The customer builds transfer axes for one large maker of semiconductor tools, who reopens the price every year. It needs a flat AC servo motor with a square flange, a built-in encoder and two short leads. Volume is 20,000 a year. The price must start near 85 euros and leave room to fall 3% a year.

**Ratings:** 100 W on a 200 V three-phase amplifier; 0.318 N m rated and 0.96 N m peak; 3,000 rpm rated and 4,500 rpm top. The axis also scans slowly, so the shaft mustn't step from detent to detent.

**Mounting, fixed by the machine:** 60 mm square flange, pilot 50 h7 by 3 mm, four M5 screws on a 70 mm circle. The shaft is 8 h6, 25 mm long from the face, with a keyway for a 3 x 3 x 14 key and M3 in its end.

**Room:** 65 mm behind the mounting face. Leads may stand out 25 mm from one side before they bend; the other sides may pass the flange by 1 mm. Mass is 0.8 kg at most with leads.

**Shaft loads:** 78 N across, 20 mm from the face, and 49 N pushing inward, for 15,000 hours at rated speed.

**Encoder:** 2,048 lines and an index, true within 0.2 degrees over a turn. The amplifier supplies 5 V and has three differential pairs. For 0.24 s after power-up it reads the pole signals on them.

**Surroundings:** 0 to 40 °C, IP55 except at the mounting face, which the machine encloses. Fitters tug on leads: allow 100 N on the power lead and 60 N on the encoder lead. Both end in the harness's sealed 1.8 mm tab connectors, four-way and ten-way.

We have our own machining, moulding, winding and assembly. Regular suppliers cover castings, forgings, profiles, pressings, powder metal, springs, rubber, magnets, optics, circuit boards and finishing.

---

**Getting the torque into a short body**

The 65 mm behind the face must hold two bearings, the winding and the encoder, so the active core has to be short and wide. I choose a 16 mm stack and a rotor 28.1 mm across. Rated torque then asks for a shear in the air gap of 0.318 / (2π × 0.01405² × 0.016) = 16 kPa, and peak torque 48 kPa. Neodymium magnets can give that. A 20 mm rotor would turn more quickly from rest, but at the same shear it needs a stack of 32 mm. That adds 16 mm to a body of 57 mm and breaks the limit.

The rotor carries eight poles inside twelve teeth, with one coil on each tooth. A distributed winding would cross its coils over one another at both ends. Here each coil turns round its own tooth and stands only 4.4 mm beyond the stack. Each has 120 turns of 0.28 mm wire, which fill two thirds of their window.

Twelve slots and eight poles give 24 detents a turn, 15 degrees apart. I split the magnets into two rows and turn one by 7.5 degrees, so that the main detents oppose each other.

I estimate 0.34 N m at 0.89 A and 1.01 N m at 2.8 A. At 4,500 rpm the first figure means 0.34 × 471 / (3 × 0.89) = 60 V a phase, or 104 V between lines, which leaves the 200 V amplifier room to drive current.

**Getting the heat out**

Four coils in series have 6.8 ohms, so the copper loses 3 × 0.89² × 6.8 = 16 W cold and about 21 W hot. There is no room for a fan. The stack is shrunk into an aluminium frame with 0.08 mm of grip, and the winding is potted in filled epoxy, so heat passes to the frame, the flange and the machine. Aluminium grows more than steel, but at 100 °C about 0.03 mm of the grip remains, or 0.02 mm in the widest bore. A key pin also stops the stack from turning. How hot the winding runs still has to be worked out: the slot film, class B, allows 130 °C.

**One outline in four slices**

The M5 screws need room for their heads behind a 6 mm flange plate. Four corner recesses of 5 mm radius give it, and run the whole length of the body.

A cast pot for frame and rear end would save a joint. Its bore would be 30 mm deep, though, and a 3 degree core draft costs 1.6 mm of radius at the closed end, all to be turned away. Instead the frame is 27 mm of 6063 extrusion, sawn and bored, with a 3 mm wall. The price settles this: a profile die is cheap and the outline comes finished. Flange, rear bracket and cover have bosses and pockets, so they are die-cast in A380, with 0.5 mm of stock on the machined faces.

Four M3 x 40 screws draw bracket, frame and flange together and reach 7.7 mm into the flange. Their holes leave 1.3 mm to the stator's seat, the thinnest wall in the frame.

**Two unequal bearings**

The bearing centres are 30.4 mm apart, and the side load acts 23.5 mm in front of the first. The front bearing carries 78 × 53.9 / 30.4 = 138 N and the rear one 60 N. With the 49 N push, the front bearing sees an equivalent load of about 170 N. A 608, good for about 3.3 kN, lasts some 40,000 hours at 3,000 rpm. A slimmer 688 of about 1.6 kN would last about 6,000, well short of the 15,000 asked. So the 608 goes in front and is fixed, and a 688 slides at the rear.

A steel retainer and three M2 screws clamp the 608's outer ring to the flange. A wave spring presses on the 688 with 27 N, which takes out the play. At the spring's worst, 31 N, the 688 sees about 90 N and lasts some 30,000 hours. Both bearings are bought by clearance class, because tight journals and a warm shaft would pinch the normal one.

The C45 shaft is weakest at the snap-ring groove, 7.6 mm across. Bending there is 78 × 20 / 43 = 36 MPa. The notch can triple that to 108 MPa, and peak torque adds 11 MPa of shear. C45 bears about 250 MPa in rotating bending, so it holds.

**Reading the angle**

A magnetic sensor at the shaft's end would be cheaper and would shrug off dirt. Uncorrected ones commonly err by half a degree or more, and the brief allows 0.2. I take a glass disc with 2,048 lines, an infrared lamp above it and a receiver below.

The disc is centred on its brass hub to 0.005 mm. With the hub's fit and the shaft's runout, the eccentricity adds up to about 0.02 mm. On a track radius of 12.5 mm that is 0.09 degrees either way, or 0.18 over a turn. Little of the 0.2 is left for the lines and bearings, so the hub's fit must be made closer.

The push on the shaft beats the spring and takes up the 608's end play, which moves the disc toward the fixed slit. I therefore leave a gap of 0.35 mm and set it with a picked shim. The hub's screw bears on a flat in line with the keyway, so the pole tracks keep their angle to the magnets. After power-up the board is to send the pole signals first, and then lines and index on the same three pairs, which saves six cores in the lead.

**Sealing the body and holding the leads**

Three spigots carry O-rings of 1 mm cord in 0.8 mm of room, a squeeze of 20%. The shaft opening has no lip seal, since the machine encloses it and a seal would cost length and drag.

The power lead enters a moulded box on the frame. Its phases pass a bushed slot to a connection ring behind the coils, and earth is screwed to the frame. The encoder lead enters the cover.

Each jacket has a crimped ferrule, whose flange takes the pull and whose hexagon stops twist. A squeezed grommet seals round it. Inside the cover the signal cores make a 70 mm loop, so the cover can lie beside the motor while it is plugged in.

**Making the small pieces at 20,000 a year**

Volume pays for a progressive die for the laminations and for moulds for the insulators, encoder holder, box and clamps. The rotor cores are pressed and sintered, with ribs that space the magnets. One core turned over gives the skew, one insulator fits both ends of the stack, and one clamp serves both leads. Each saves a tool. Bearings, magnets, optics, springs and screws are bought.

**Order of assembly**

The stack is lined, wound, shrunk into the frame, joined to its ring and potted. The rotor gets its magnets, a glass band, the retainer and both bearings. It goes into the flange first, because the 35 mm retainer can't pass the 28.8 mm stator bore. The frame follows over the rotor, then the rear bracket and the tie screws. The outlet box and the encoder go on next, and the cover closes the motor. The encoder can be serviced with the motor assembled; a potted winding can only be replaced with its frame.

**Check against the brief**

- **Torque and speed:** to be tested. The estimates leave 7% at rated torque and 5% at peak.
- **Slow running:** to be tested.
- **Mounting sizes:** met, with a 60 mm flange, pilot 50 h7 by 3 mm, four 5.5 mm holes on 70 mm, and a shaft 8 h6 by 25 mm with a 15.5 mm keyway 3 P9 and M3.
- **Room:** met, with 57 mm behind the face. The power grommet stands out 21.6 mm (25 allowed), and the nameplate passes the flange by 0.2 mm (1 allowed).
- **Mass:** met, at 0.7 kg with leads against 0.8.
- **Shaft loads and life:** to be tested. With every tolerance against it I estimate 20,000 hours; the grease's life when warm must still be worked out.
- **Encoder:** lines and index met; accuracy, with the closer hub, and the signals at power-up to be tested. The board's line driver and signal switch aren't drawn, and must be added first.
- **0 to 40 °C and IP55:** to be tested. The encoder board may see 75 °C.
- **Lead pulls:** to be tested.
- **Connectors:** met. Nine of the ten encoder ways are used, and a blind seal shuts the last.
- **Price:** not costed. Quotes must show the 85 euros and the 3% a year before release. The extruded frame and the shared insulator, core and clamp serve it.

Weak spots still open: with every tolerance against it, the rated 49 N push leaves only 0.10 mm between disc and slit, to be measured under that push. The encoder lead's pull passes through its rubber grommet to the clamp, so the lead will give a little. Bearings of normal clearance are no substitute.

design.py (build123d, millimetres) builds the pieces and their assembly, and ends with product, the parts list, where each made piece names the folder of its shop programs. Its other words: bodies: what moves as one, the first standing still; joins: how the copies of a body hold; joints: a tree, each at 0 in the pose drawn; cables: drawn only; order: each copy with the way it comes from, and how far; show: about six seconds of the product at work; part_of: the larger machine; in_place: wound, tied or threaded where it sits; yearly: how many are made in a year; spec: the ratings, loads, sizes and flows of such a product; drives: what moves each axis; tools: tool points with their payload; tolerances: datums, sizes and fits that matter, by piece. Part 1 of 3:

FILE: design.py
"""Flat AC servo motor, 100 W, 60 mm flange, with optical encoder and two leads."""

from math import atan2, cos, degrees, radians, sin, tan

from build123d import *


# Body: four slices of one outline, from the back to the mounting face
WIDTH = 60
COVER_H, BRACKET_H, FRAME_H, FLANGE_H = 14, 7.5, 27, 8.5
RECESS_R, LOBE_R = 5, 2.2  # corner recesses round the mounting screws
SEAM = 0.25  # edge break at the seams
PRY_W, PRY_H, PRY_DEEP = 6.5, 0.7, 1.5  # slots for levering the brackets off
DRAFT, CORE_DRAFT, ROOT_R = 1.2, 3, 0.5
STOCK = 0.5  # on the machined faces of the castings

# Mounting face: 60 mm servo flange, 50 h7 pilot, four M5 screws on a 70 mm circle
PLATE_H, PLATE_R = 6, 4
MOUNT_CIRCLE, MOUNT_HOLE = 70, 5.5
PILOT_D, PILOT_H, WELL_D = 50, 3, 38.4
NOSE_D, NOSE_FOOT_D, NOSE_H, OPENING_D = 23, 26, 2, 12
TIE_CIRCLE, TIE_ANGLE = 60, 60
RETAINER_CIRCLE, RETAINER_ANGLE = 31, 90
BREAK = 0.3  # chamfers and lead-ins

# Spigots with their O-ring grooves, and the pin that lets bracket and cover go on one way only
SPIGOT_H, REAR_SPIGOT_H, SPIGOT_PLAY = 3.2, 2.8, 0.03
FRONT_SPIGOT_D, REAR_SPIGOT_D, COVER_SPIGOT_D = 53, 54, 51
CORD, GROOVE_W, GROOVE_DEEP, GROOVE_LAND = 1, 1.3, 0.8, 0.6
SPIGOT_WALL, FRONT_BORE_H, REAR_BORE_H = 1.75, 5, 4.7  # bored to clear the stator's resin
DOWEL_AT, DOWEL_D, DOWEL_L, DOWEL_OUT, DOWEL_PRESS = (-16, 26), 3, 16, 4, 0.02

# Bearings: 608 fixed at the front, 688 sliding at the rear
FRONT_BEARING_D, FRONT_BEARING_W, FRONT_RING_D = 22, 7, 12.5
REAR_BEARING_D, REAR_BEARING_W, REAR_RING_D = 16, 5, 10.6
BEARING_PLAY = 0.02
FRONT_WEB, FRONT_BOSS_D, RELIEF_D, RELIEF_H = 5, 28, 17, 1.2
NIP = 0.25  # the outer ring stands proud of its boss by twice its width's tolerance, so that the retainer clamps it
RETAINER_D, RETAINER_BORE, RETAINER_T, RETAINER_SEAT_D = 35, 18, 1.9, 37.4
ENCODER_SEAT, REAR_WEB, REAR_BOSS_D, REAR_OPENING_D, ENCODER_ROOM_D = 1.5, 3, 21, 12, 45
RIB_W, RIB_H, SCREW_BOSS_D = 2.2, 1, 5.6

# Preload: a wave spring of four turns, 20 N/mm. The tolerances leave it 1.9 to 2.55 of room, which gives 19 to 31 N and 910 MPa at most
WASHER_ROOM, WASHER_FREE, WASHER_T, WASHER_D, WASHER_BORE = 2.1, 3.5, 0.25, 15.7, 12.7
WASHER_TURNS, WASHER_WAVES, WASHER_BITE = 4, 3.5, 0.1

# Shaft: 8 h6, keyway 3 P9 for a 3 x 3 x 14 key to DIN 6885, M3 in the end
SHAFT_D, SHAFT_OUT = 8, 25
KEY_W, KEY_DEEP, KEY_L, KEY_ANGLE = 2.98, 1.8, 15.5, 165  # the width is the middle of P9, 2.969 to 2.994
END_THREAD, END_HOLE, END_SINK_D = 6, 8, 3.8
COLLAR_D, CORE_SEAT_D, NECK_D, HUB_STOP_D, STUB_D, STUB_END = 11.5, 10, 9.5, 7.5, 6, 3
FLAT_L, FLAT_DEEP = 3.5, 0.4  # for the hub's set screw, in line with the keyway
JOURNAL_D = SHAFT_D + 0.004  # the middle of 8 k5
RING_GROOVE_D, RING_GROOVE_W, SNAP_RING_T = 7.6, 0.9, 0.8  # DIN 471
SPRING_WASHER_T = 0.5  # under the heads of the retainer's screws

# Magnetic circuit: 12 slots, 8 poles; with magnets at 90 C it gives 0.34 N m at 0.89 A and 1.01 N m at 2.8 A
SLOTS, POLES, SKEW = 12, 8, 7.5
LAMINATIONS, LAMINATION_T, STACK_FOOT = 32, 0.5, 6.5
STATOR_BORE, SHRINK_FIT = 28.8, 0.08
TOOTH_W, SHOE_BACK, SLOT_FLOOR, SLOT_MOUTH = 3.8, 15.2, 22.9, 2.2
KEY_PIN_D, KEY_PIN_L, KEY_PIN_Z, KEY_NOTCH_W, KEY_NOTCH_DEEP = 2.5, 4, 9.5, 2.6, 1.2  # turns the stack to the frame's wire slot
ROTOR_D, BAND_T, CORE_D, CORE_PRESS = 27.9, 0.1, 22.3, 0.02  # 0.35 of air round the band
MAGNET_ARC, MAGNET_EDGE, GLUE_LINE = 40, 1.6, 0.1
CORE_RIB_W, CORE_RIB_H, CORE_HOLE, CORE_HOLE_CIRCLE = 0.85, 0.6, 2, 16

# Winding: 120 turns of 0.28 wire (0.33 over the enamel) fill 65% of a window of 15.6 mm2, and leave a lane for a needle of 1.1
WIRE_D, NEEDLE_LANE, FIRST_LAYERS = 0.28, 1.5, 0.4  # the turns next to the slot's mouth stand back from the liner's edge
LINER, LINER_LAP = 0.25, 0.7  # one film lines each slot and runs on into both end insulators
INSULATOR_D, INSULATOR_BORE, INSULATOR_T, END_CAP, END_CAP_R = 51.6, 29.1, 0.8, 1.3, 0.45
CHEEK_T, INNER_CHEEK, OUTER_CHEEK, POST_H = 0.85, 2.6, 4.5, 5.6
PEG_D, PEG_H, PEG_CIRCLE, PEG_PLAY = 1.2, 1.5, 49.4, 0.1
PIN_D, PIN_L, PIN_X, PIN_PITCH, PIN_PRESS = 0.6, 6, 23.4, 2.6, 0.04  # two terminal pins on each tooth
PIN_BOSS_T, PIN_BOSS_W = 1.55, 4.4
RING_D, RING_BORE, BOARD_T = 49, 29.8, 1  # connection ring
PIN_HOLE, LEAD_HOLE = 0.8, 1.1
LEAD_PADS = [(1.7, 19.6), (-1.7, 19.6), (0, 17)]  # U, V, W
RESIN_PLAY, RESIN_COVER = 0.3, 0.7  # the potting clears both spigots, and covers the tips of the pins
RESIN_STEP, RESIN_STEP_D, DIMPLE_D, DIMPLE_H = 3.65, 35.8, 3, 0.65  # under the retainer and its screws

# Cover
COVER_FLOOR, COVER_EDGE_R = 1.8, 0.8
COVER_SCREW_AT, NOTCH_W, NOTCH_H = (10.4, -26.8), 7.4, 4
SEAL_SEAT_H, COVER_POCKET_D, TIE_HEAD_D, TIE_HEAD_H, TIE_HEAD_ROOM = 4.2, 5, 6, 2.2, 1.2  # the seat's floor lies well inside the ferrule's slot
GUARD_BORE, GUARD_D, GUARD_H = 13, 16.6, 5.9  # keeps the lead's cores off the hub

# Encoder
BOARD_SEAT, BOARD_D, BOARD_BORE, BOARD_FLAT = 7.6, 44, 13.5, 16.5
HOLDER_D, HOLDER_WALL, HOLDER_SCREWS, HOLDER_PILOT_H, HOLDER_PLAY = 37, 1.6, 37, 2, 0.05
HOLDER_PEG_D, HOLDER_PEG_H, HOLDER_PEG_R, HOLDER_PEG_ANGLE = 2, 1.5, 15.5, 120  # turns the holder to the bracket
BOARD_PEG_D, BOARD_PEG_H, BOARD_PEG_ANGLES, BOARD_SLOT_L = 1.5, 0.9, (50, 200), 2.1  # a hole and a slot in the board take them
TRACK_R, RECEIVER_W, RECEIVER_H, SLIT_H, SLIT_GAP = 12.5, 5, 1.1, 0.4, 0.35  # the gap takes the front bearing's end play when the shaft is pushed in
DISC_D, DISC_T, DISC_PLAY = 30, 1, 0.1  # the play is for centring the disc by its pattern
HUB_D, HUB_H, HUB_FLANGE_D, HUB_FLANGE_H, HUB_SCREW_AT = 11, 7.2, 16, 1.2, 4.6
HUB_GROOVE_W, HUB_GROOVE_DEEP, HUB_PLAY = 0.5, 0.3, 0.01
SHIM_D, SHIM_T = 12, 0.5  # DIN 988, picked from 0.1 to 0.9 to give the gap within 0.05
LAMP_ANGLE, LAMP_SEAT, LAMP_WINDOW = 30, 4, 3.4
LAMP_D, LAMP_H, LAMP_FLANGE_D, LAMP_FLANGE_H, LAMP_TAB, LAMP_PITCH = 4.7, 3.3, 5.4, 0.25, 1, 2.54  # TO-46
LAMP_PAD_R, LAMP_HOLE, LAMP_LEAD_D = 20, 0.7, 0.6
LAMP_POCKET_L, LAMP_POCKET_W, LAMP_POCKET_H = 12, 5.8, 2.6  # in the bracket, for the bends of the lamp's leads
SOCKET_W, SOCKET_L, SOCKET_H, SOCKET_PITCH, SOCKET_FRONT = 17.25, 6.1, 2, 1.5, 15.7  # Molex Pico-Lock, 9 ways
PLUG_W, PLUG_L, PLUG_H = 14.4, 5.2, 1.6
LOOP_R, LOOP_Z, LOOP_PITCH, LOOP_BEND_R = 22.1, 2.7, 1.15, 3.4  # the lead's service loop: two layers of cores, from the outer, lower one

# Lead outlets
POWER_OUT_Z, ENCODER_OUT_X, ENCODER_OUT_Z = 31, 2, 7
CLAMP_SCREWS, CLAMP_L, CLAMP_W, CLAMP_T = 17, 23, 12.6, 2.5
GROMMET_D, GROMMET_SEAT, GROMMET_H, GROMMET_TAIL_D, GROMMET_GRIP = 10, 3, 3.6, 8, 0.3
FERRULE_D, FERRULE_T, FERRULE_L, FERRULE_WALL, FERRULE_BITE, FERRULE_PLAY = 9.8, 0.4, 3.5, 0.6, 0.3, 0.1  # crimped on each jacket
FERRULE_SLOT_L, FERRULE_SLOT_R = 8, 1.7
BOX_L, BOX_W, BOX_H, BOX_WALL, BOX_OFFSET, BOX_R = 28, 23, 14, 1.8, 2, 3
POST_D, POST_NOSE_D, GASKET_EAR = 6.8, 4.8, 3.9
GASKET_T, GASKET_ROOM, GASKET_W = 2, 1.6, 3
PAD_H, PAD_THREAD, PAD_HOLE = 1.5, 4.7, 5.5
WIRE_SLOT_L, WIRE_SLOT_W, WIRE_SLOT_Z, BUSH_WALL = 8, 3.175, 4.85, 0.5
EARTH_X, EARTH_Z, LUG_T, LOCK_WASHER_T = -7.5, 16.7, 0.5, 0.4
NAMEPLATE_L, NAMEPLATE_W, NAMEPLATE_T, NAMEPLATE_R = 30, 18, 0.2, 1.5

# Leads and their sealed connectors (Econoseal J: 1.8 mm tabs at 4.8 mm pitch)
POWER_LEAD_D, ENCODER_LEAD_D, POWER_CORE_D, SIGNAL_CORE_D = 7, 6, 1.4, 1.1  # cores of 0.5 and 0.2 mm2
TAB_W, TAB_T, TAB_PITCH, ROW_PITCH, TAB_TIP = 1.8, 0.64, 4.8, 5.6, 7
SHROUD_WALL, LOCK_WALL, LOCK_FRONT, LOCK_BACK, CAVITY_D = 1.3, 0.8, 4.4, 17.7, 3.8
BARREL_D, BARREL_END, WIRE_SEAL_L, CORE_SLEEVE_L = 2.6, 25, 5, 11
SMALL_W, SMALL_H, SMALL_R, SMALL_SHROUD, SMALL_BLOCK, SMALL_L = 17.5, 18.8, 3, 20, 31, 37.5
LARGE_W, LARGE_H, LARGE_R, LARGE_BOW, LARGE_SHROUD, LARGE_L = 29.5, 16.2, 3.6, 1, 21, 35.5
LABEL_BEND_R, LABEL_ARC, SLEEVE_L = 115, 13, 22

# Clearance holes by thread
CLEAR = {2: 2.4, 2.5: 2.9, 3: 3.4}

# Heights above the back of the cover, and what else follows from the sizes
HALF = WIDTH / 2
FRAME_Z = COVER_H + BRACKET_H
FACE_Z = FRAME_Z + FRAME_H + FLANGE_H
STACK_H = LAMINATIONS * LAMINATION_T
STACK_Z = FRAME_Z + STACK_FOOT
RING_Z = STACK_Z - POST_H - BOARD_T
WASHER_Z = COVER_H + ENCODER_SEAT + REAR_WEB
REAR_BEARING_Z = WASHER_Z + WASHER_ROOM
REAR_BOSS_H = REAR_BEARING_Z + REAR_BEARING_W - COVER_H
FRONT_BEARING_Z = FACE_Z - FRONT_BEARING_W
HOLDER_H = COVER_H + ENCODER_SEAT - BOARD_SEAT
DISC_Z = BOARD_SEAT + RECEIVER_H + SLIT_H + SLIT_GAP
HUB_Z = DISC_Z + DISC_T
HUB_STOP_Z = HUB_Z + HUB_FLANGE_H + SHIM_T
SHAFT_L = FACE_Z + SHAFT_OUT - STUB_END
CORE_H = STACK_H / 2
COIL_FROM, COIL_TO, COIL_BORE = SHOE_BACK + LINER, SLOT_FLOOR - LINER, TOOTH_W + 2 * LINER
POWER_FERRULE_H = BOX_H - GROMMET_SEAT - FERRULE_L - FERRULE_T
JACKET_END, ENCODER_JACKET_END = POWER_FERRULE_H - 0.3, -GROMMET_SEAT - FERRULE_T - FERRULE_L - 0.3
RECESS_AT = MOUNT_CIRCLE / 2 * cos(radians(45)) - RECESS_R
SLOT_PITCH = 360 / SLOTS
CORE_SLOPE = tan(radians(CORE_DRAFT))


def polar(radius, angle):
    return radius * cos(radians(angle)), radius * sin(radians(angle))


def pinwheel(x, y):
    """A place on one side of the body, and its like on the other three."""
    return [(x, y), (-y, x), (-x, -y), (y, -x)]


def turned(x, y, angle):
    c, s = polar(1, angle)
    return x * c - y * s, x * s + y * c


def on_board(*places):
    """The encoder board lies face down, so its x runs the other way."""
    return [(-x, y) for x, y in places]


MOUNT_HOLES = pinwheel(*polar(MOUNT_CIRCLE / 2, 45))
TIE_HOLES = pinwheel(*polar(TIE_CIRCLE / 2, TIE_ANGLE))
COVER_HOLES = pinwheel(*COVER_SCREW_AT)
RETAINER_HOLES = [polar(RETAINER_CIRCLE / 2, RETAINER_ANGLE + 120 * k) for k in range(3)]
HOLDER_HOLES = [(side * HOLDER_SCREWS / 2, 0) for side in (1, -1)]
CLAMP_HOLES = [(side * CLAMP_SCREWS / 2, 0) for side in (1, -1)]
TOOTH_ANGLES = [SLOT_PITCH * (k + 0.5) for k in range(SLOTS)]
TOOTH_PINS = [(PIN_X, side * PIN_PITCH / 2) for side in (-1, 1)]
STATOR_PINS = [turned(x, y, a) for a in TOOTH_ANGLES for x, y in TOOTH_PINS]
STACK_PEGS = [polar(PEG_CIRCLE / 2, a) for a in (TOOTH_ANGLES[0], 180 - TOOTH_ANGLES[0])]
HOLDER_PEG = polar(HOLDER_PEG_R, HOLDER_PEG_ANGLE)
BOARD_PEGS = [polar((HOLDER_D - HOLDER_WALL) / 2, a) for a in BOARD_PEG_ANGLES]
BOARD_SLOT_ANGLE = degrees(atan2(BOARD_PEGS[0][1] - BOARD_PEGS[1][1], BOARD_PEGS[1][0] - BOARD_PEGS[0][0]))
LAMP_PADS = [turned(LAMP_PAD_R, side * LAMP_PITCH / 2, LAMP_ANGLE) for side in (1, -1)]
SMALL_WAYS = [(y * ROW_PITCH / 2, z * TAB_PITCH / 2) for z in (1, -1) for y in (1, -1)]
LARGE_WAYS = [(y * TAB_PITCH, z * ROW_PITCH / 2) for z in (-1, 1) for y in (2, 1, 0, -1, -2)]


def up(z):
    return Plane.XY.offset(z)


def down(z):
    return Plane(origin=(0, 0, z), x_dir=(1, 0, 0), z_dir=(0, 0, -1))


def lead_side(x, y, z):
    """A plane on the side where the leads leave, looking outward."""
    return Plane(origin=(x, y, z), x_dir=(-1, 0, 0), z_dir=(0, 1, 0))


def section(*corners, plane=Plane.XZ):
    """A closed sketch through corners (u, v) or (u, v, radius); on XZ it is a half section to revolve."""
    with BuildSketch(plane) as sketch:
        with BuildLine():
            Polyline(*[c[:2] for c in corners], close=True)
        make_face()
        for u, v, radius in (c for c in corners if len(c) == 3):
            fillet(sketch.vertices().sort_by_distance((u, v, 0))[0], radius)
    return sketch.sketch


def drafted(sketch, height, angle=DRAFT, edge=0):
    """A prism whose sides lean in by the angle, with a chamfer round its far end."""
    base = Plane(sketch.faces()[0])
    with BuildPart() as prism:
        extrude(sketch, height)
        draft([f for f in prism.faces() if abs(f.normal_at().dot(base.z_dir)) < 0.5], base, angle)
        if edge:
            chamfer(prism.faces().sort_by(Axis(base.origin, base.z_dir))[-1].edges(), edge)
    return prism.part


def body_outline(plane):
    """The square with four recessed corners that runs the length of the body."""
    with BuildSketch(plane) as sketch:
        Rectangle(WIDTH, 2 * RECESS_AT)
        Rectangle(2 * RECESS_AT, WIDTH)
        inner = [v for v in sketch.vertices() if max(abs(v.X), abs(v.Y)) < HALF - 1]
        outer = [v for v in sketch.vertices() if v not in inner]
        fillet(outer, LOBE_R)
        fillet([v for v in sketch.vertices() if max(abs(v.X), abs(v.Y)) < RECESS_AT + 0.1], RECESS_R)
    return sketch.sketch


def root(builder, z, radius):
    """The edge where a round boss stands on the face at z."""
    return builder.edges().filter_by(GeomType.CIRCLE).filter_by_position(Axis.Z, z - 0.01, z + 0.01).sort_by(lambda edge: abs(edge.radius - radius))[0]


def spigot_cut(d, face, way, height=SPIGOT_H):
    """What the lathe takes off round a spigot that stands on a seam face."""
    r, groove = (d - SPIGOT_PLAY) / 2, d / 2 - GROOVE_DEEP
    steps = [(WIDTH, 0), (r, 0), (r, GROOVE_LAND), (groove, GROOVE_LAND), (groove, GROOVE_LAND + GROOVE_W), (r, GROOVE_LAND + GROOVE_W),
             (r, height - BREAK), (r - BREAK, height), (r - 4, height), (r - 4, height + 1), (WIDTH, height + 1)]
    return section(*[(u, face + way * h) for u, h in steps])


def spigot_bore(d, tip, way, depth):
    """What it takes out inside a spigot, with a broken edge."""
    r = d / 2 - SPIGOT_WALL
    return section(*[(u, tip - way * h) for u, h in ((r - 1.5, 0), (r + BREAK, 0), (r, BREAK), (r, depth), (r - 1.5, depth))])


def pry_slots(plane):
    with BuildSketch(plane) as sketch:
        with PolarLocations(HALF, 4):
            Rectangle(2 * PRY_DEEP, PRY_W)
    return sketch.sketch


def flange_casting():
    """The front flange as it leaves the die. The mounting face is z = 0."""
    tip, boss_end = -FLANGE_H - SPIGOT_H - STOCK, NIP - FRONT_BEARING_W - STOCK
    spigot, pocket = FRONT_SPIGOT_D / 2 + STOCK, FRONT_SPIGOT_D / 2 - SPIGOT_WALL - STOCK
    bore = FRONT_BEARING_D / 2 - STOCK
    with BuildPart() as casting:
        with BuildSketch(up(-PLATE_H), mode=Mode.PRIVATE) as plate:
            RectangleRounded(WIDTH, WIDTH, PLATE_R)
        add(drafted(plate.sketch, PLATE_H + STOCK, edge=BREAK + STOCK))
        add(drafted(body_outline(down(-PLATE_H)), FLANGE_H - PLATE_H + STOCK, edge=SEAM + STOCK))
        extrude(pry_slots(down(PRY_H - FLANGE_H)), 2, mode=Mode.SUBTRACT)
        # pilot and spigot
        revolve(section((0, 0), (PILOT_D / 2 + STOCK + 0.1, 0), (PILOT_D / 2 + STOCK - 0.1, PILOT_H + STOCK), (0, PILOT_H + STOCK)), Axis.Z)
        revolve(section((0, -FLANGE_H), (spigot + 0.1, -FLANGE_H), (spigot - 0.1, tip), (0, tip)), Axis.Z)
        fillet([root(casting, STOCK, PILOT_D / 2), root(casting, -FLANGE_H - STOCK, spigot)], ROOT_R)
        # well round the nose
        revolve(section((0, PILOT_H + 1), (0, NOSE_H + STOCK), (NOSE_D / 2 - 0.375, NOSE_H + STOCK), (NOSE_FOOT_D / 2, 0, 0.8), (WELL_D / 2 - 0.2, 0, 0.8),
                        (WELL_D / 2 + 0.1, PILOT_H + 1)), Axis.Z, mode=Mode.SUBTRACT)
        # room for the coil ends round the bearing boss, and the cored bearing seat
        revolve(section((0, tip - 1), (pocket + 0.3, tip - 1), (pocket - 0.15, -FRONT_WEB, 1.5), (FRONT_BOSS_D / 2 + 0.15, -FRONT_WEB, 0.8),
                        (FRONT_BOSS_D / 2, boss_end), (bore + 0.15, boss_end), (bore - 0.2, -STOCK, 0.8), (0, -STOCK)), Axis.Z, mode=Mode.SUBTRACT)
        # bosses for the retainer's screws, each tied to the rim by a rib
        with BuildSketch(down(1 - FRONT_WEB)):
            with PolarLocations(RETAINER_CIRCLE / 2, 3, -RETAINER_ANGLE):
                Circle(SCREW_BOSS_D / 2 + 0.2)
        extrude(amount=1 - FRONT_WEB - boss_end, taper=CORE_DRAFT)
        with BuildSketch(down(1 - FRONT_WEB)):
            with PolarLocations(RETAINER_CIRCLE / 2 + 5, 3, -RETAINER_ANGLE):
                Rectangle(9, RIB_W + 0.3)
        extrude(amount=2.4, taper=CORE_DRAFT)
    return casting.part


def make_front_flange():
    boss_end, seat = NIP - FRONT_BEARING_W, (FRONT_BEARING_D + BEARING_PLAY) / 2
    with BuildPart() as flange:
        add(flange_casting())
        # mounting face, pilot and nose
        revolve(section((WIDTH, 0), (PILOT_D / 2, 0), (PILOT_D / 2, PILOT_H - BREAK), (PILOT_D / 2 - BREAK, PILOT_H), (WELL_D / 2 + 0.4, PILOT_H),
                        (WELL_D / 2 - 0.6, NOSE_H), (0, NOSE_H), (0, PILOT_H + 1), (WIDTH, PILOT_H + 1)), Axis.Z, mode=Mode.SUBTRACT)
        # spigot, bearing seat, relief for the inner ring, shaft opening
        revolve(spigot_cut(FRONT_SPIGOT_D, -FLANGE_H, -1), Axis.Z, mode=Mode.SUBTRACT)
        revolve(spigot_bore(FRONT_SPIGOT_D, -FLANGE_H - SPIGOT_H, -1, FRONT_BORE_H), Axis.Z, mode=Mode.SUBTRACT)
        revolve(section((0, boss_end - 1), (RETAINER_SEAT_D / 2, boss_end - 1), (RETAINER_SEAT_D / 2, boss_end), (seat + BREAK, boss_end), (seat, boss_end + BREAK), (seat, 0),
                        (RELIEF_D / 2, 0), (RELIEF_D / 2, RELIEF_H), (OPENING_D / 2, RELIEF_H), (OPENING_D / 2, PILOT_H), (0, PILOT_H)), Axis.Z, mode=Mode.SUBTRACT)
        with Locations(*MOUNT_HOLES):
            CounterSinkHole(MOUNT_HOLE / 2, MOUNT_HOLE / 2 + BREAK, PLATE_H + 0.01, 90)
        with Locations(*TIE_HOLES):
            CounterSinkHole(1.5, 1.5 + BREAK, FLANGE_H + 0.01, 90)  # M3
        with Locations(*RETAINER_HOLES):
            Hole(CLEAR[2] / 2)
    return flange.part


def make_frame():
    """Extruded section. The rear end is z = 0."""
    rear, front, shoulder = REAR_SPIGOT_D / 2, FRONT_SPIGOT_D / 2, STACK_FOOT + STACK_H
    with BuildPart() as frame:
        extrude(body_outline(up(0)), FRAME_H)
        with Locations(*TIE_HOLES, DOWEL_AT):
            Hole(CLEAR[3] / 2)
        # stator seat with its shoulder, and lead-ins for the O-rings
        revolve(section((0, 0), (rear + BREAK, 0), (rear, 0.5), (rear, shoulder), (front, shoulder), (front, FRAME_H - 0.5), (front + BREAK, FRAME_H), (0, FRAME_H)),
                Axis.Z, mode=Mode.SUBTRACT)
        # way for the phases, seat of the stack's key pin, M2.5 for the outlet box, M3 for earth
        with BuildSketch(lead_side(0, HALF, 0)):
            with Locations((0, WIRE_SLOT_Z)):
                SlotOverall(WIRE_SLOT_L, WIRE_SLOT_W)
            with Locations((0, KEY_PIN_Z)):
                Circle((KEY_PIN_D - DOWEL_PRESS) / 2)
            with Locations(*[(x, POWER_OUT_Z - FRAME_Z) for x, _ in CLAMP_HOLES]):
                Circle(1.25)
            with Locations((-EARTH_X, EARTH_Z)):
                Circle(1.5)
        extrude(amount=-7, mode=Mode.SUBTRACT)
    return frame.part


def bracket_casting():
    """The rear bracket as it leaves the die. The face toward the cover is z = 0."""
    front_tip, rear_tip, floor = BRACKET_H + REAR_SPIGOT_H + STOCK, -SPIGOT_H - STOCK, ENCODER_SEAT + REAR_WEB
    front, rear, top = REAR_SPIGOT_D / 2, COVER_SPIGOT_D / 2, REAR_BOSS_H + STOCK
    bore, recess, room = REAR_BEARING_D / 2 - STOCK, ENCODER_ROOM_D / 2 - STOCK, front - SPIGOT_WALL - STOCK
    with BuildPart() as casting:
        add(drafted(body_outline(up(SEAM)), BRACKET_H - SEAM + STOCK, edge=SEAM + STOCK))
        add(drafted(body_outline(down(SEAM)), SEAM + STOCK, 45))
        extrude(pry_slots(up(BRACKET_H - PRY_H)), 2, mode=Mode.SUBTRACT)
        # spigots toward frame and cover
        revolve(section((0, BRACKET_H), (front + STOCK + 0.1, BRACKET_H), (front + STOCK - 0.1, front_tip), (REAR_BOSS_D, front_tip), (REAR_BOSS_D, top), (0, top)), Axis.Z)
        revolve(section((0, 0), (rear + STOCK + 0.1, 0), (rear + STOCK - 0.1, rear_tip), (0, rear_tip)), Axis.Z)
        fillet([root(casting, BRACKET_H + STOCK, front), root(casting, -STOCK, rear)], ROOT_R)
        # room for the connection ring, cored bearing seat and encoder recess
        revolve(section((0, top + 1), (room + 0.25, top + 1), (room - 0.2, floor, 1.5), (REAR_BOSS_D / 2 + 0.35, floor, 1.5),
                        (REAR_BOSS_D / 2, top), (bore + 0.15, top), (bore - 0.2, floor + STOCK, 0.8), (0, floor + STOCK)), Axis.Z, mode=Mode.SUBTRACT)
        revolve(section((0, ENCODER_SEAT - STOCK), (recess - 0.15, ENCODER_SEAT - STOCK, 0.8), (recess + 0.15, rear_tip - 1), (0, rear_tip - 1)), Axis.Z, mode=Mode.SUBTRACT)
        # ribs, bosses for the board's screws, and the pocket for the lamp's leads with a pad over it
        with BuildSketch(up(floor - 0.5)):
            with PolarLocations((REAR_BOSS_D / 2 + room) / 2, 6):
                Rectangle(15.5, RIB_W)
            with Locations(*HOLDER_HOLES):
                Circle(SCREW_BOSS_D / 2)
        extrude(amount=RIB_H + 0.5, taper=CORE_DRAFT)
        pad = section((REAR_BOSS_D / 2 - 0.5, floor - 0.5), (room + 0.5, floor - 0.5), (room + 0.5, floor + RIB_H), (REAR_BOSS_D / 2 - 0.5, floor + RIB_H),
                      plane=Plane.XZ.rotated((0, 0, LAMP_ANGLE - 30)))
        revolve(pad, Axis.Z, 60)
        with BuildSketch(up(ENCODER_SEAT - 1)):
            with PolarLocations((TRACK_R + LAMP_PAD_R) / 2 - 0.5, 1, LAMP_ANGLE):
                RectangleRounded(LAMP_POCKET_L, LAMP_POCKET_W, 1.5)
        extrude(amount=LAMP_POCKET_H + 1, taper=2 * CORE_DRAFT, mode=Mode.SUBTRACT)
        fillet(casting.edges(Select.LAST).group_by(Axis.Z)[-1], ROOT_R)
    return casting.part


def make_rear_bracket():
    seat, floor, recess = (REAR_BEARING_D + BEARING_PLAY) / 2, ENCODER_SEAT + REAR_WEB, ENCODER_ROOM_D / 2
    with BuildPart() as bracket:
        add(bracket_casting())
        revolve(spigot_cut(REAR_SPIGOT_D, BRACKET_H, 1, REAR_SPIGOT_H), Axis.Z, mode=Mode.SUBTRACT)
        revolve(spigot_bore(REAR_SPIGOT_D, BRACKET_H + REAR_SPIGOT_H, 1, REAR_BORE_H), Axis.Z, mode=Mode.SUBTRACT)
        revolve(spigot_cut(COVER_SPIGOT_D, 0, -1), Axis.Z, mode=Mode.SUBTRACT)
        # bearing seat, register and seat for the encoder's holder
        revolve(section((0, REAR_BOSS_H + 1), (REAR_BOSS_D / 2 + 1, REAR_BOSS_H + 1), (REAR_BOSS_D / 2 + 1, REAR_BOSS_H), (seat + BREAK, REAR_BOSS_H), (seat, REAR_BOSS_H - BREAK),
                        (seat, floor), (REAR_OPENING_D / 2, floor), (REAR_OPENING_D / 2, ENCODER_SEAT + BREAK), (REAR_OPENING_D / 2 + BREAK, ENCODER_SEAT),
                        (recess, ENCODER_SEAT), (recess, -SPIGOT_H - 1), (0, -SPIGOT_H - 1)), Axis.Z, mode=Mode.SUBTRACT)
        with Locations(*[down(0).location * Pos(x, -y) for x, y in TIE_HOLES]):
            CounterBoreHole(CLEAR[3] / 2, TIE_HEAD_D / 2, TIE_HEAD_H, BRACKET_H)
        with Locations(*COVER_HOLES):
            Hole(1.5)  # M3
        with Locations(*HOLDER_HOLES):
            Hole(1)  # M2
        # seat of the dowel, hole for the holder's peg
        with Locations(down(0).location * Pos(DOWEL_AT[0], -DOWEL_AT[1])):
            CounterSinkHole((DOWEL_D - DOWEL_PRESS) / 2, DOWEL_D / 2 + BREAK, BRACKET_H, 90)
        with BuildSketch(up(ENCODER_SEAT)):
            with Locations(HOLDER_PEG):
                Circle((HOLDER_PEG_D + 2 * HOLDER_PLAY) / 2)
        extrude(amount=HOLDER_PEG_H + BREAK, mode=Mode.SUBTRACT)
    return bracket.part


def cover_casting():
    """The encoder cover as it leaves the die. Its back is z = 0."""
    rim, room = COVER_H + STOCK, COVER_SPIGOT_D / 2 - STOCK
    x, y = COVER_SCREW_AT
    with BuildPart() as casting:
        add(drafted(body_outline(down(COVER_H - SEAM)), COVER_H - SEAM))
        fillet(casting.faces().sort_by(Axis.Z)[0].edges(), COVER_EDGE_R)
        add(drafted(body_outline(up(COVER_H - SEAM)), SEAM + STOCK, 45))
        # pad for the lead's clamp
        with BuildSketch(down(COVER_H - SEAM)):
            with Locations((ENCODER_OUT_X, -HALF)):
                RectangleRounded(CLAMP_L + 1, 2 * (PAD_H + STOCK + 0.15), 1)
        extrude(amount=COVER_H - 1, taper=DRAFT)
        # room for the encoder, with a boss behind each screw's notch
        revolve(section((0, rim), (room, rim), (room - (rim - COVER_FLOOR) * CORE_SLOPE, COVER_FLOOR, 1.5), (0, COVER_FLOOR)), Axis.Z, mode=Mode.SUBTRACT)
        with BuildSketch(up(1)):
            with Locations(*COVER_HOLES):
                Circle(NOTCH_W / 2 + COVER_FLOOR + 0.2)
            Circle(room + 1, mode=Mode.INTERSECT)
        extrude(amount=NOTCH_H + COVER_FLOOR - 1, taper=CORE_DRAFT)
        # guard round the hub
        lean = (GUARD_H - COVER_FLOOR) * CORE_SLOPE
        revolve(section((GUARD_BORE / 2, COVER_FLOOR), (GUARD_D / 2, COVER_FLOOR), (GUARD_D / 2 - lean, GUARD_H, 0.4), (GUARD_BORE / 2 + lean, GUARD_H, 0.4)), Axis.Z)
        fillet([root(casting, COVER_FLOOR, d / 2) for d in (GUARD_BORE, GUARD_D)], 0.8)
        with BuildSketch(down(rim)):
            with Locations(*[(u, -v) for u, v in TIE_HOLES]):
                Circle(COVER_POCKET_D / 2)
        extrude(amount=rim - 2.5, taper=CORE_DRAFT, mode=Mode.SUBTRACT)
        # notches for the heads of the cover screws
        with BuildSketch(up(-0.5)):
            with PolarLocations(0, 4):
                with Locations((x, y - 4)):
                    SlotCenterToCenter(8, NOTCH_W + 0.3, rotation=90)
        extrude(amount=NOTCH_H + 0.5, taper=CORE_DRAFT + 1, mode=Mode.SUBTRACT)
    return casting.part


def ferrule_flats(lead):
    """Across the hexagon that a ferrule is crimped to."""
    return lead + 2 * (FERRULE_WALL - FERRULE_BITE)


def make_encoder_cover():
    seat = COVER_SPIGOT_D / 2
    pad = lead_side(ENCODER_OUT_X, HALF + PAD_H, ENCODER_OUT_Z)
    with BuildPart() as cover:
        add(cover_casting())
        # rim and the seat of the O-ring
        revolve(section((0, COVER_H - SEAL_SEAT_H), (seat, COVER_H - SEAL_SEAT_H), (seat, COVER_H - 0.5), (seat + BREAK, COVER_H), (WIDTH, COVER_H), (WIDTH, COVER_H + 1),
                        (0, COVER_H + 1)), Axis.Z, mode=Mode.SUBTRACT)
        with Locations(*COVER_HOLES):
            Hole(CLEAR[3] / 2)
        with Locations(*[(x, y, COVER_H) for x, y in TIE_HOLES]):
            Hole(TIE_HEAD_D / 2, TIE_HEAD_ROOM)  # room for the tie screws' heads
        with Locations((*DOWEL_AT, COVER_H)):
            Hole(CLEAR[3] / 2, DOWEL_OUT + 0.5)
        # outlet of the encoder lead: the seat of ferrule and grommet, and a slot that keeps the ferrule's hexagon from turning
        split(bisect_by=pad, keep=Keep.BOTTOM)
        with BuildSketch(pad):
            RectangleRounded(FERRULE_SLOT_L, ferrule_flats(ENCODER_LEAD_D) + FERRULE_PLAY, FERRULE_SLOT_R)
        extrude(amount=-9, mode=Mode.SUBTRACT)
        with Locations(pad):
            Hole(GROMMET_D / 2, GROMMET_SEAT + FERRULE_T)
            with Locations(*CLAMP_HOLES):
                Hole(1.25, PAD_THREAD)  # M2.5
                Hole(1.025, PAD_HOLE)
    return cover.part


def shaft_steps():
    """Diameter and upper end of each step of the shaft, from its rear end."""
    steps = [(STUB_D - HUB_PLAY, HUB_STOP_Z), (HUB_STOP_D, REAR_BEARING_Z), (JOURNAL_D, REAR_BEARING_Z + REAR_BEARING_W), (NECK_D, STACK_Z),
             (CORE_SEAT_D + CORE_PRESS, STACK_Z + STACK_H), (COLLAR_D, FRONT_BEARING_Z), (JOURNAL_D, FACE_Z), (SHAFT_D, FACE_Z + SHAFT_OUT)]
    return [(d, z - STUB_END) for d, z in steps]


def make_shaft():
    (stub, z0), (stop, z1), (rear, z2), (neck, z3), (seat, z4), (collar, z5), (front, groove), (out, tip) = [(d / 2, z) for d, z in shaft_steps()]
    with BuildPart() as shaft:
        revolve(section((0, 0), (stub - BREAK, 0), (stub, BREAK), (stub, z0), (stop, z0), (stop, z1 - 0.5), (rear, z1), (rear, z2), (neck, z2), (neck, z3 - 0.5), (seat, z3 + 0.5),
                        (seat, z4), (collar, z4), (collar, z5), (front, z5), (front, groove), (RING_GROOVE_D / 2, groove), (RING_GROOVE_D / 2, groove + RING_GROOVE_W),
                        (out, groove + RING_GROOVE_W), (out, tip - 0.5), (out - 0.5, tip), (0, tip)), Axis.Z)
        revolve(section((0, tip), (END_SINK_D / 2, tip), (1.5, tip + 1.5 - END_SINK_D / 2), (1.5, tip - END_THREAD), (1.25, tip - END_THREAD), (1.25, tip - END_HOLE),
                        (0, tip - END_HOLE - 0.75)), Axis.Z, mode=Mode.SUBTRACT)
        with BuildSketch(Plane.YZ.offset(out - KEY_DEEP)):
            with Locations((0, tip)):
                SlotOverall(2 * KEY_L, KEY_W, rotation=90)
        extrude(amount=KEY_DEEP, mode=Mode.SUBTRACT)
        # flat for the hub's set screw
        with BuildSketch(Plane.YZ.offset(stub - FLAT_DEEP)):
            with Locations((0, HUB_Z - HUB_SCREW_AT - STUB_END)):
                Rectangle(STUB_D, FLAT_L)
        extrude(amount=FLAT_DEEP, mode=Mode.SUBTRACT)
    return shaft.part


def core_outline():
    """Ribs space the magnets. The two holes lie half the skew off a pole: with one core turned over, pins through both set the skew."""
    with BuildSketch() as sketch:
        Circle(CORE_D / 2)
        with PolarLocations(CORE_D / 2, POLES, 180 / POLES):
            RectangleRounded(2 * CORE_RIB_H, CORE_RIB_W, 0.25)
        with PolarLocations(CORE_HOLE_CIRCLE / 2, 2, SKEW / 2):
            Circle(CORE_HOLE / 2, mode=Mode.SUBTRACT)
    return sketch.sketch


def make_rotor_core():
    """Back iron of one row of magnets"""
    bore = CORE_SEAT_D / 2
    with BuildPart() as core:
        extrude(core_outline(), CORE_H)
        revolve(section((0, 0), (bore + BREAK, 0), (bore, BREAK), (bore, CORE_H - BREAK), (bore + BREAK, CORE_H), (0, CORE_H)), Axis.Z, mode=Mode.SUBTRACT)
    return core.part


def make_magnet():
    """A crowned arc, thin at its edges"""
    inner = CORE_D / 2 + GLUE_LINE
    with BuildPart() as magnet:
        with BuildSketch():
            with BuildLine():
                back = CenterArc((0, 0), inner, -MAGNET_ARC / 2, MAGNET_ARC)
                crown = ThreePointArc(polar(inner + MAGNET_EDGE, -MAGNET_ARC / 2), (ROTOR_D / 2, 0), polar(inner + MAGNET_EDGE, MAGNET_ARC / 2))
                Line(back @ 0, crown @ 0)
                Line(back @ 1, crown @ 1)
            make_face()
        extrude(amount=CORE_H)
    return magnet.part


def make_rotor_band():
    """Glass tape round the magnets, with the resin that fills the valleys between their crowns"""
    magnet = make_magnet()
    with BuildPart() as band:
        with BuildSketch():
            Circle(ROTOR_D / 2 + BAND_T)
            Circle(CORE_D / 2 + MAGNET_EDGE - 0.3, mode=Mode.SUBTRACT)
        extrude(amount=STACK_H)
        with Locations(*MAGNET_PLACES):
            add(magnet, mode=Mode.SUBTRACT)
    return band.part


def beside_gap(x, gap):
    """How far from a tooth's middle, at x along it, a gap of that width in the slot's middle begins."""
    half = radians(SLOT_PITCH / 2)
    return (x * sin(half) - gap / 2) / cos(half)


def slot_wall(inset, reach):
    """Corners of a slot that lies along +x, from behind one shoe round to the other. reach: where they begin, from the tooth's middle."""
    shoe, flank, floor, radius = SHOE_BACK + inset, TOOTH_W / 2 + inset, SLOT_FLOOR - inset, 2 * LINER - inset
    on_tooth = lambda along, across: turned(along, -across, SLOT_PITCH / 2)
    side = [on_tooth(shoe, reach), (*on_tooth(shoe, flank), radius), (*on_tooth(floor, flank), radius)]
    return [*side, (floor / cos(radians(SLOT_PITCH / 2)), 0, radius), *[(c[0], -c[1], *c[2:]) for c in reversed(side)]]


def slot_corners():
    """The slot with its mouth."""
    mouth = STATOR_BORE / 2 - 0.6
    return [(mouth, SLOT_MOUTH / 2), *slot_wall(0, beside_gap(SHOE_BACK, SLOT_MOUTH)), (mouth, -SLOT_MOUTH / 2)]


def slotted(outside, bore):
    slot = section(*slot_corners(), plane=Plane.XY)
    with BuildSketch() as sketch:
        Circle(outside / 2)
        Circle(bore / 2, mode=Mode.SUBTRACT)
        with PolarLocations(0, SLOTS):
            add(slot, mode=Mode.SUBTRACT)
    return sketch.sketch


def make_lamination():
    """With holes for the stacking pins and the insulators' pegs, and a notch for the frame's key pin"""
    outline = slotted(REAR_SPIGOT_D + SHRINK_FIT, STATOR_BORE)
    with BuildPart() as lamination:
        with BuildSketch():
            add(outline)
            with Locations(*STACK_PEGS):
                Circle((PEG_D + PEG_PLAY) / 2, mode=Mode.SUBTRACT)
            with Locations((0, REAR_SPIGOT_D / 2)):
                RectangleRounded(KEY_NOTCH_W, 2 * KEY_NOTCH_DEEP, 0.25, mode=Mode.SUBTRACT)
        extrude(amount=LAMINATION_T)
    return lamination.part


def liner_section():
    reach = beside_gap(SHOE_BACK, NEEDLE_LANE)
    return section(*slot_wall(0, reach), *reversed(slot_wall(LINER, reach)), plane=Plane.XY)


def make_slot_liner():
    """Folded film for a slot along +x"""
    with BuildPart() as liner:
        extrude(liner_section(), STACK_H + 2 * LINER_LAP, dir=(0, 0, 1))
    return liner.part


def tooth_cap():
    """What an end insulator carries on the tooth along +x."""
    inner, outer = beside_gap(COIL_FROM - CHEEK_T, NEEDLE_LANE) - 0.1, beside_gap(COIL_TO, NEEDLE_LANE) - 0.2
    with BuildPart() as cap:
        # the bridge under the turns covers the ends of both liners
        extrude(section((-COIL_BORE / 2, INSULATOR_T), (COIL_BORE / 2, INSULATOR_T), (COIL_BORE / 2, END_CAP, END_CAP_R), (-COIL_BORE / 2, END_CAP, END_CAP_R),
                        plane=Plane.YZ.offset(COIL_FROM - CHEEK_T / 2)), COIL_TO - COIL_FROM + CHEEK_T, dir=(1, 0, 0))
        # two cheeks, the boss for the pins, and the post that carries the connection ring
        for x, thick, foot, top, height in ((COIL_FROM - CHEEK_T, CHEEK_T, inner, 2.5, INNER_CHEEK), (COIL_TO, CHEEK_T, outer, 2.8, OUTER_CHEEK),
                                            (COIL_TO, PIN_BOSS_T, PIN_BOSS_W / 2 + 0.1, PIN_BOSS_W / 2, OUTER_CHEEK), (COIL_TO, PIN_BOSS_T, 0.6, 0.5, POST_H)):
            for z, half in ((INSULATOR_T, foot), (height, top)):
                with BuildSketch(up(z)):
                    with Locations((x + thick / 2, 0)):
                        Rectangle(thick - 0.02 * (z - INSULATOR_T), 2 * half)
            loft(ruled=True)
    return cap.part


def make_end_insulator():
    """One lies on each end of the stack, which is z = 0; the rear one takes the terminal pins"""
    cap = tooth_cap()
    with BuildPart() as insulator:
        extrude(slotted(INSULATOR_D, INSULATOR_BORE), INSULATOR_T)
        with PolarLocations(0, SLOTS, TOOTH_ANGLES[0]):
            add(cap)
        with Locations(*[(x, y, OUTER_CHEEK) for x, y in STATOR_PINS]):
            Hole((PIN_D - PIN_PRESS) / 2, OUTER_CHEEK - END_CAP)
        with BuildSketch():
            with Locations(*STACK_PEGS):
                Circle(PEG_D / 2)
        extrude(amount=-PEG_H)
        chamfer(insulator.edges().group_by(Axis.Z)[0], 0.2)
    return insulator.part


def coil_outside():
    """The turns round a tooth along +x, and their two ends, each wrapped round its pin. The middle of the stack is z = 0."""
    wrap = STACK_H / 2 + OUTER_CHEEK + 0.1
    with BuildPart() as coil:
        for x, back in ((COIL_FROM, FIRST_LAYERS), (COIL_FROM + FIRST_LAYERS, 0), (COIL_TO, 0)):
            build = beside_gap(x, NEEDLE_LANE) - COIL_BORE / 2 - back
            with BuildSketch(Plane.YZ.offset(x)):
                RectangleRounded(COIL_BORE + 2 * build, STACK_H + 2 * (END_CAP + build), END_CAP_R + build)
        loft(ruled=True)
        for x, y in TOOTH_PINS:
            with BuildLine() as tail:
                FilletPolyline((COIL_TO - 0.4, y, 0.6 - wrap), (COIL_TO - 0.4, y, -wrap - WIRE_D), (x - PIN_D / 2 - 0.05, y, -wrap - WIRE_D), radius=WIRE_D)
            with BuildSketch(up(0.6 - wrap)):
                with Locations((COIL_TO - 0.4, y)):
                    Circle(WIRE_D / 2)
            sweep(path=tail.wire())
        with BuildSketch(down(-wrap)):
            with Locations(*TOOTH_PINS):
                Circle(PIN_D / 2 + WIRE_D)
        extrude(amount=3 * WIRE_D)
    return coil.part


def make_coil():
    """120 turns"""
    with BuildPart() as coil:
        add(coil_outside())
        for x, ease in ((COIL_FROM, 0.15), (COIL_FROM + 0.15, 0), (COIL_TO - 0.15, 0), (COIL_TO, 0.15)):
            with BuildSketch(Plane.YZ.offset(x)):
                RectangleRounded(COIL_BORE + 2 * ease, STACK_H + 2 * (END_CAP + ease), END_CAP_R + ease)
        loft(ruled=True, mode=Mode.SUBTRACT)
        with Locations(*TOOTH_PINS):
            Hole(PIN_D / 2)
    return coil.part


def make_connection_ring():
    """Board that joins the coils in star"""
    with BuildPart() as ring:
        with BuildSketch():
            Circle(RING_D / 2)
            Circle(RING_BORE / 2, mode=Mode.SUBTRACT)
            with Locations(*STATOR_PINS):
                Circle(PIN_HOLE / 2, mode=Mode.SUBTRACT)
            with Locations(*LEAD_PADS):
                Circle(LEAD_HOLE / 2, mode=Mode.SUBTRACT)
        extrude(amount=BOARD_T)
    return ring.part


def phase_way(x, y):
    """Points of a phase's core from the bush to its pad. U and V pass side by side under two coil heads, and W between them, in the needle's lane."""
    slot, pad = FRAME_Z + WIRE_SLOT_Z, RING_Z + BOARD_T
    if x:
        side = x / abs(x)
        return [(1.45 * side, HALF, slot - 0.1), (1.3 * side, 27, slot - 0.3), (0.8 * side, 23.4, slot - 1.6), (x, y, pad)]
    return [(0, HALF, slot + 0.3), (0, 27, slot + 0.1), (0, 21.5, slot - 0.9), (0, y, pad)]


def phase_line(pad):
    with BuildLine() as line:
        Spline(phase_way(*pad))
    return line.edge()

def make_stator_resin():
    """Potting round winding, pins, ring and phase cores; it is cast in the frame, on a mandrel. In the motor's coordinates"""
    top, bore = STACK_Z + STACK_H, STATOR_BORE / 2
    front, rear = [d / 2 - SPIGOT_WALL - RESIN_PLAY for d in (FRONT_SPIGOT_D, REAR_SPIGOT_D)]
    front_tip, rear_tip = FRAME_Z + FRAME_H - SPIGOT_H - RESIN_PLAY, FRAME_Z + REAR_SPIGOT_H + RESIN_PLAY
    foot, crown = STACK_Z - END_CAP - PIN_L - RESIN_COVER, top + POST_H + RESIN_PLAY
    insulator, coil, ways = make_end_insulator(), coil_outside(), [phase_line(pad) for pad in LEAD_PADS]
    with BuildPart() as resin:
        revolve(section((bore, foot), (rear - BREAK, foot), (rear, foot + BREAK), (rear, rear_tip - 0.2), (rear + 0.2, rear_tip), (REAR_SPIGOT_D / 2, rear_tip), (REAR_SPIGOT_D / 2, STACK_Z),
                        (front, STACK_Z), (front, top), (FRONT_SPIGOT_D / 2, top), (FRONT_SPIGOT_D / 2, front_tip), (front, front_tip), (front, crown - 0.15), (front - 0.15, crown),
                        (COIL_TO - 1, crown), (RESIN_STEP_D / 2 + 0.4, top + RESIN_STEP + 1), (RESIN_STEP_D / 2, top + RESIN_STEP), (bore, top + RESIN_STEP)), Axis.Z)
        # room for the tips of the retainer's screws, whichever way the flange is turned
        with BuildSketch(up(top + RESIN_STEP)):
            with PolarLocations(RETAINER_CIRCLE / 2, SLOTS):
                Circle(DIMPLE_D / 2)
        extrude(amount=-DIMPLE_H, mode=Mode.SUBTRACT)
        # all that it is poured round
        with BuildSketch(up(STACK_Z)):
            add(slotted(REAR_SPIGOT_D, STATOR_BORE))
        extrude(amount=STACK_H, mode=Mode.SUBTRACT)
        with BuildSketch(up(STACK_Z - INSULATOR_T)):
            with PolarLocations(0, SLOTS):
                add(liner_section())
        extrude(amount=STACK_H + 2 * INSULATOR_T, dir=(0, 0, 1), mode=Mode.SUBTRACT)
        with Locations(*INSULATOR_PLACES):
            add(insulator, mode=Mode.SUBTRACT)
        with Locations(*COIL_PLACES):
            add(coil, mode=Mode.SUBTRACT)
        with BuildSketch(up(STACK_Z - END_CAP)):
            with Locations(*STATOR_PINS):
                Circle(PIN_D / 2)
        extrude(amount=-PIN_L, mode=Mode.SUBTRACT)
        with BuildSketch(up(RING_Z)):
            Circle(RING_D / 2)
            Circle(RING_BORE / 2, mode=Mode.SUBTRACT)
        extrude(amount=BOARD_T, mode=Mode.SUBTRACT)
        for way in ways:
            with BuildSketch(Plane(way @ 0, z_dir=way % 0)):
                Circle(POWER_CORE_D / 2)
            sweep(path=way, mode=Mode.SUBTRACT)
    return resin.part


def make_bearing_retainer():
    with BuildPart() as retainer:
        with BuildSketch():
            Circle(RETAINER_D / 2)
            Circle(RETAINER_BORE / 2, mode=Mode.SUBTRACT)
        extrude(amount=RETAINER_T)
        with Locations(*RETAINER_HOLES):
            Hole(1)  # M2
    return retainer.part


def make_encoder_hub():
    """The face that carries the disc is z = 0; the groove beside it takes spare glue"""
    bore, sleeve, flange = STUB_D / 2, HUB_D / 2, HUB_FLANGE_D / 2
    with BuildPart() as hub:
        revolve(section((bore + BREAK, -HUB_H), (sleeve - BREAK, -HUB_H), (sleeve, BREAK - HUB_H), (sleeve, -HUB_GROOVE_W), (sleeve - HUB_GROOVE_DEEP, -HUB_GROOVE_W),
                        (sleeve - HUB_GROOVE_DEEP, 0), (flange, 0), (flange, HUB_FLANGE_H), (bore + BREAK, HUB_FLANGE_H), (bore, HUB_FLANGE_H - BREAK), (bore, BREAK - HUB_H)), Axis.Z)
        with BuildSketch(Plane.YZ):
            with Locations((0, -HUB_SCREW_AT)):
                Circle(1.25)  # M2.5
        extrude(amount=sleeve, mode=Mode.SUBTRACT)
    return hub.part


def make_encoder_holder():
    """Carries lamp and board, and closes round the disc. The board's seat is z = 0"""
    floor, lamp = HOLDER_H - HOLDER_WALL, Rot(0, 0, LAMP_ANGLE) * Pos(TRACK_R, 0)
    with BuildPart() as holder:
        with BuildSketch(up(floor)):
            Circle(HOLDER_D / 2)
            with Locations(*HOLDER_HOLES):
                Circle(SCREW_BOSS_D / 2)
        extrude(amount=HOLDER_WALL)
        # pilot and peg for the bracket
        for at, d, height in (((0, 0), REAR_OPENING_D - HOLDER_PLAY, HOLDER_PILOT_H), (HOLDER_PEG, HOLDER_PEG_D, HOLDER_PEG_H)):
            with BuildSketch(up(HOLDER_H)):
                with Locations(at):
                    Circle(d / 2)
            extrude(amount=height)
            chamfer(holder.edges(Select.LAST).group_by(Axis.Z)[-1], BREAK)
        with BuildSketch(up(floor)):
            Circle(HOLDER_D / 2)
            Circle(HOLDER_D / 2 - HOLDER_WALL - 0.2, mode=Mode.SUBTRACT)
            with Locations(*HOLDER_HOLES):
                Circle(SCREW_BOSS_D / 2)
        extrude(amount=-floor, taper=0.6)
        # pegs for the board
        with BuildSketch():
            with Locations(*BOARD_PEGS):
                Circle(BOARD_PEG_D / 2)
        extrude(amount=-BOARD_PEG_H)
        chamfer(holder.edges().group_by(Axis.Z)[0], BREAK)
        # the lamp's boss is tied to the wall
        with BuildSketch(up(floor)):
            with Locations(lamp * Pos(1, 0)):
                SlotCenterToCenter(2, LAMP_D + 2.6)
        extrude(amount=LAMP_SEAT - 0.7 - floor, taper=1)
        Hole(REAR_OPENING_D / 2 - HOLDER_WALL)
        with Locations(*HOLDER_HOLES):
            Hole(CLEAR[2] / 2)
        with Locations(Pos(0, 0, HOLDER_H) * lamp):
            CounterBoreHole(LAMP_WINDOW / 2, LAMP_D / 2 + 0.05, HOLDER_H - LAMP_SEAT)
        with BuildSketch(up(LAMP_SEAT + LAMP_H - LAMP_FLANGE_H - 0.1)):
            with Locations(lamp):
                add(lamp_flange(0.15))
        extrude(amount=HOLDER_WALL, mode=Mode.SUBTRACT)
    return holder.part


def lamp_flange(play=0):
    """The rim of a TO-46 can, with the tab that marks its anode."""
    with BuildSketch() as sketch:
        Circle(LAMP_FLANGE_D / 2 + play)
        with PolarLocations(LAMP_FLANGE_D / 2, 1, -45):
            Rectangle(2 * (LAMP_TAB + play), LAMP_TAB + 2 * play)
    return sketch.sketch


def make_encoder_board():
    """One flat makes way for the lead, the other for the plug"""
    hole, slot = on_board(*BOARD_PEGS)
    with BuildPart() as board:
        with BuildSketch():
            Circle(BOARD_D / 2)
            Rectangle(BOARD_D, 2 * BOARD_FLAT, mode=Mode.INTERSECT)
            Circle(BOARD_BORE / 2, mode=Mode.SUBTRACT)
            with Locations(*HOLDER_HOLES):
                Circle(CLEAR[2] / 2, mode=Mode.SUBTRACT)
            with Locations(hole):
                Circle((BOARD_PEG_D + HOLDER_PLAY) / 2, mode=Mode.SUBTRACT)
            with Locations(slot):
                SlotOverall(BOARD_SLOT_L, BOARD_PEG_D + HOLDER_PLAY, rotation=BOARD_SLOT_ANGLE, mode=Mode.SUBTRACT)
            with Locations(*on_board(*LAMP_PADS)):
                Circle(LAMP_HOLE / 2, mode=Mode.SUBTRACT)
        extrude(amount=BOARD_T)
    return board.part


def make_outlet_box():
    """Covers the phases' slot and the earth screw. The frame's side is z = 0"""
    roof = BOX_H - BOX_WALL
    with BuildPart() as box:
        with BuildSketch(up(GASKET_ROOM)):
            with Locations((0, BOX_OFFSET)):
                RectangleRounded(BOX_L, BOX_W, BOX_R)
        extrude(amount=BOX_H - GASKET_ROOM, taper=DRAFT)
        fillet(box.faces().sort_by(Axis.Z)[-1].edges(), 1.5)
        with BuildSketch(up(GASKET_ROOM)):
            with Locations((0, BOX_OFFSET)):
                RectangleRounded(BOX_L - 2 * BOX_WALL, BOX_W - 2 * BOX_WALL, BOX_R - BOX_WALL)
        extrude(amount=roof - GASKET_ROOM, taper=DRAFT, mode=Mode.SUBTRACT)
        fillet(box.edges().filter_by_position(Axis.Z, roof - 0.01, roof + 0.01), ROOT_R)
        # posts that seal round the screws and are tied to the walls, their noses that limit the gasket's squeeze, and the grommet's cup
        with BuildSketch(down(roof)):
            with Locations(*CLAMP_HOLES):
                Circle(POST_D / 2)
            with PolarLocations(CLAMP_SCREWS / 2, 2):
                Rectangle((BOX_L - BOX_WALL - CLAMP_SCREWS) / 2, POST_D, align=(Align.MIN, Align.CENTER))
        extrude(amount=roof - GASKET_ROOM, taper=0.6)
        with BuildSketch(down(GASKET_ROOM)):
            with Locations(*CLAMP_HOLES):
                Circle(POST_NOSE_D / 2)
        extrude(amount=GASKET_ROOM, taper=0.6)
        with BuildSketch(down(roof)):
            Circle(GROMMET_D / 2 + 1.4)
        extrude(amount=GROMMET_SEAT + FERRULE_L - BOX_WALL, taper=1)
        with Locations((0, 0, BOX_H)):
            Hole(GROMMET_D / 2, GROMMET_SEAT)
        # the ferrule's flange bears on the end of the cup, and its hexagon lies in it
        with BuildSketch(down(BOX_H - GROMMET_SEAT)):
            RegularPolygon((ferrule_flats(POWER_LEAD_D) + FERRULE_PLAY) / 2, 6, major_radius=False)
        extrude(amount=FERRULE_L, taper=-0.6, mode=Mode.SUBTRACT)
        with BuildSketch():
            with Locations(*CLAMP_HOLES):
                Circle(CLEAR[2.5] / 2 + 0.1)
        extrude(amount=BOX_H, taper=0.6, mode=Mode.SUBTRACT)
    return box.part


def gasket_window():
    """Corners of the gasket's opening, which leaves an ear round each screw."""
    side, tip, top, bottom = BOX_L / 2 - GASKET_W, CLAMP_SCREWS / 2 - GASKET_EAR, BOX_OFFSET + BOX_W / 2 - GASKET_W, BOX_OFFSET - BOX_W / 2 + GASKET_W
    half = [(side, bottom, 1), (side, -GASKET_EAR, 1), (tip, -GASKET_EAR, 3.5), (tip, GASKET_EAR, 3.5), (side, GASKET_EAR, 1), (side, top, 1)]
    return [*half, *[(-x, y, radius) for x, y, radius in reversed(half)]]


def make_outlet_gasket():
    with BuildPart() as gasket:
        with BuildSketch():
            with Locations((0, BOX_OFFSET)):
                RectangleRounded(BOX_L, BOX_W, BOX_R)
            with Locations(*CLAMP_HOLES):
                Circle(POST_NOSE_D / 2, mode=Mode.SUBTRACT)
        extrude(amount=GASKET_T)
        extrude(section(*gasket_window(), plane=Plane.XY), GASKET_T, mode=Mode.SUBTRACT)
    return gasket.part


def make_outlet_clamp():
    """Squeezes a grommet onto its lead"""
    with BuildPart() as clamp:
        with BuildSketch():
            RectangleRounded(CLAMP_L, CLAMP_W, 4)
        extrude(amount=CLAMP_T, taper=DRAFT)
        with BuildSketch(up(CLAMP_T)):
            Circle(GROMMET_TAIL_D / 2 + 1.1)
        extrude(amount=1, taper=CORE_DRAFT)
        Hole(GROMMET_TAIL_D / 2 + 0.05)
        with Locations(*CLAMP_HOLES):
            Hole(CLEAR[2.5] / 2)
    return clamp.part


def make_nameplate():
    with BuildPart() as plate:
        with BuildSketch():
            RectangleRounded(NAMEPLATE_L, NAMEPLATE_W, NAMEPLATE_R)
        extrude(amount=NAMEPLATE_T)
    return plate.part


# Bought parts


def make_ring(outer, inner, height, edge=0):
    with BuildPart() as ring:
        with BuildSketch():
            Circle(outer / 2)
            Circle(inner / 2, mode=Mode.SUBTRACT)
        extrude(amount=height)
        if edge:
            rims = ring.edges().filter_by(GeomType.CIRCLE).group_by(SortBy.RADIUS)
            chamfer(rims[-1] if edge > 0 else rims[0], abs(edge))
    return ring.part


def make_inner_ring(shoulder, width):
    """The turning half of a ball bearing, with a rebate at each side for the shields."""
    bore, land = SHAFT_D / 2, shoulder / 2
    with BuildPart() as ring:
        revolve(section((bore + 0.15, 0), (land - 0.4, 0), (land - 0.4, 0.3), (land, 0.3), (land, width - 0.3), (land - 0.4, width - 0.3), (land - 0.4, width), (bore + 0.15, width),
                        (bore, width - 0.15), (bore, 0.15)), Axis.Z)
    return ring.part


def make_outer_ring(outer, shoulder, width):
    """The fixed half, with its balls and shields."""
    land = shoulder / 2
    with BuildPart() as ring:
        add(make_ring(outer, shoulder + 0.4, width, BREAK))
        for z in (0, width - 0.1):
            with BuildSketch(up(z)):
                Circle(land + 1.3)
            extrude(amount=0.1, mode=Mode.SUBTRACT)
        for z in (0.1, width - 0.28):
            revolve(section((land - 0.25, z), (land + 0.5, z), (land + 0.5, z + 0.18), (land - 0.25, z + 0.18)), Axis.Z)
    return ring.part
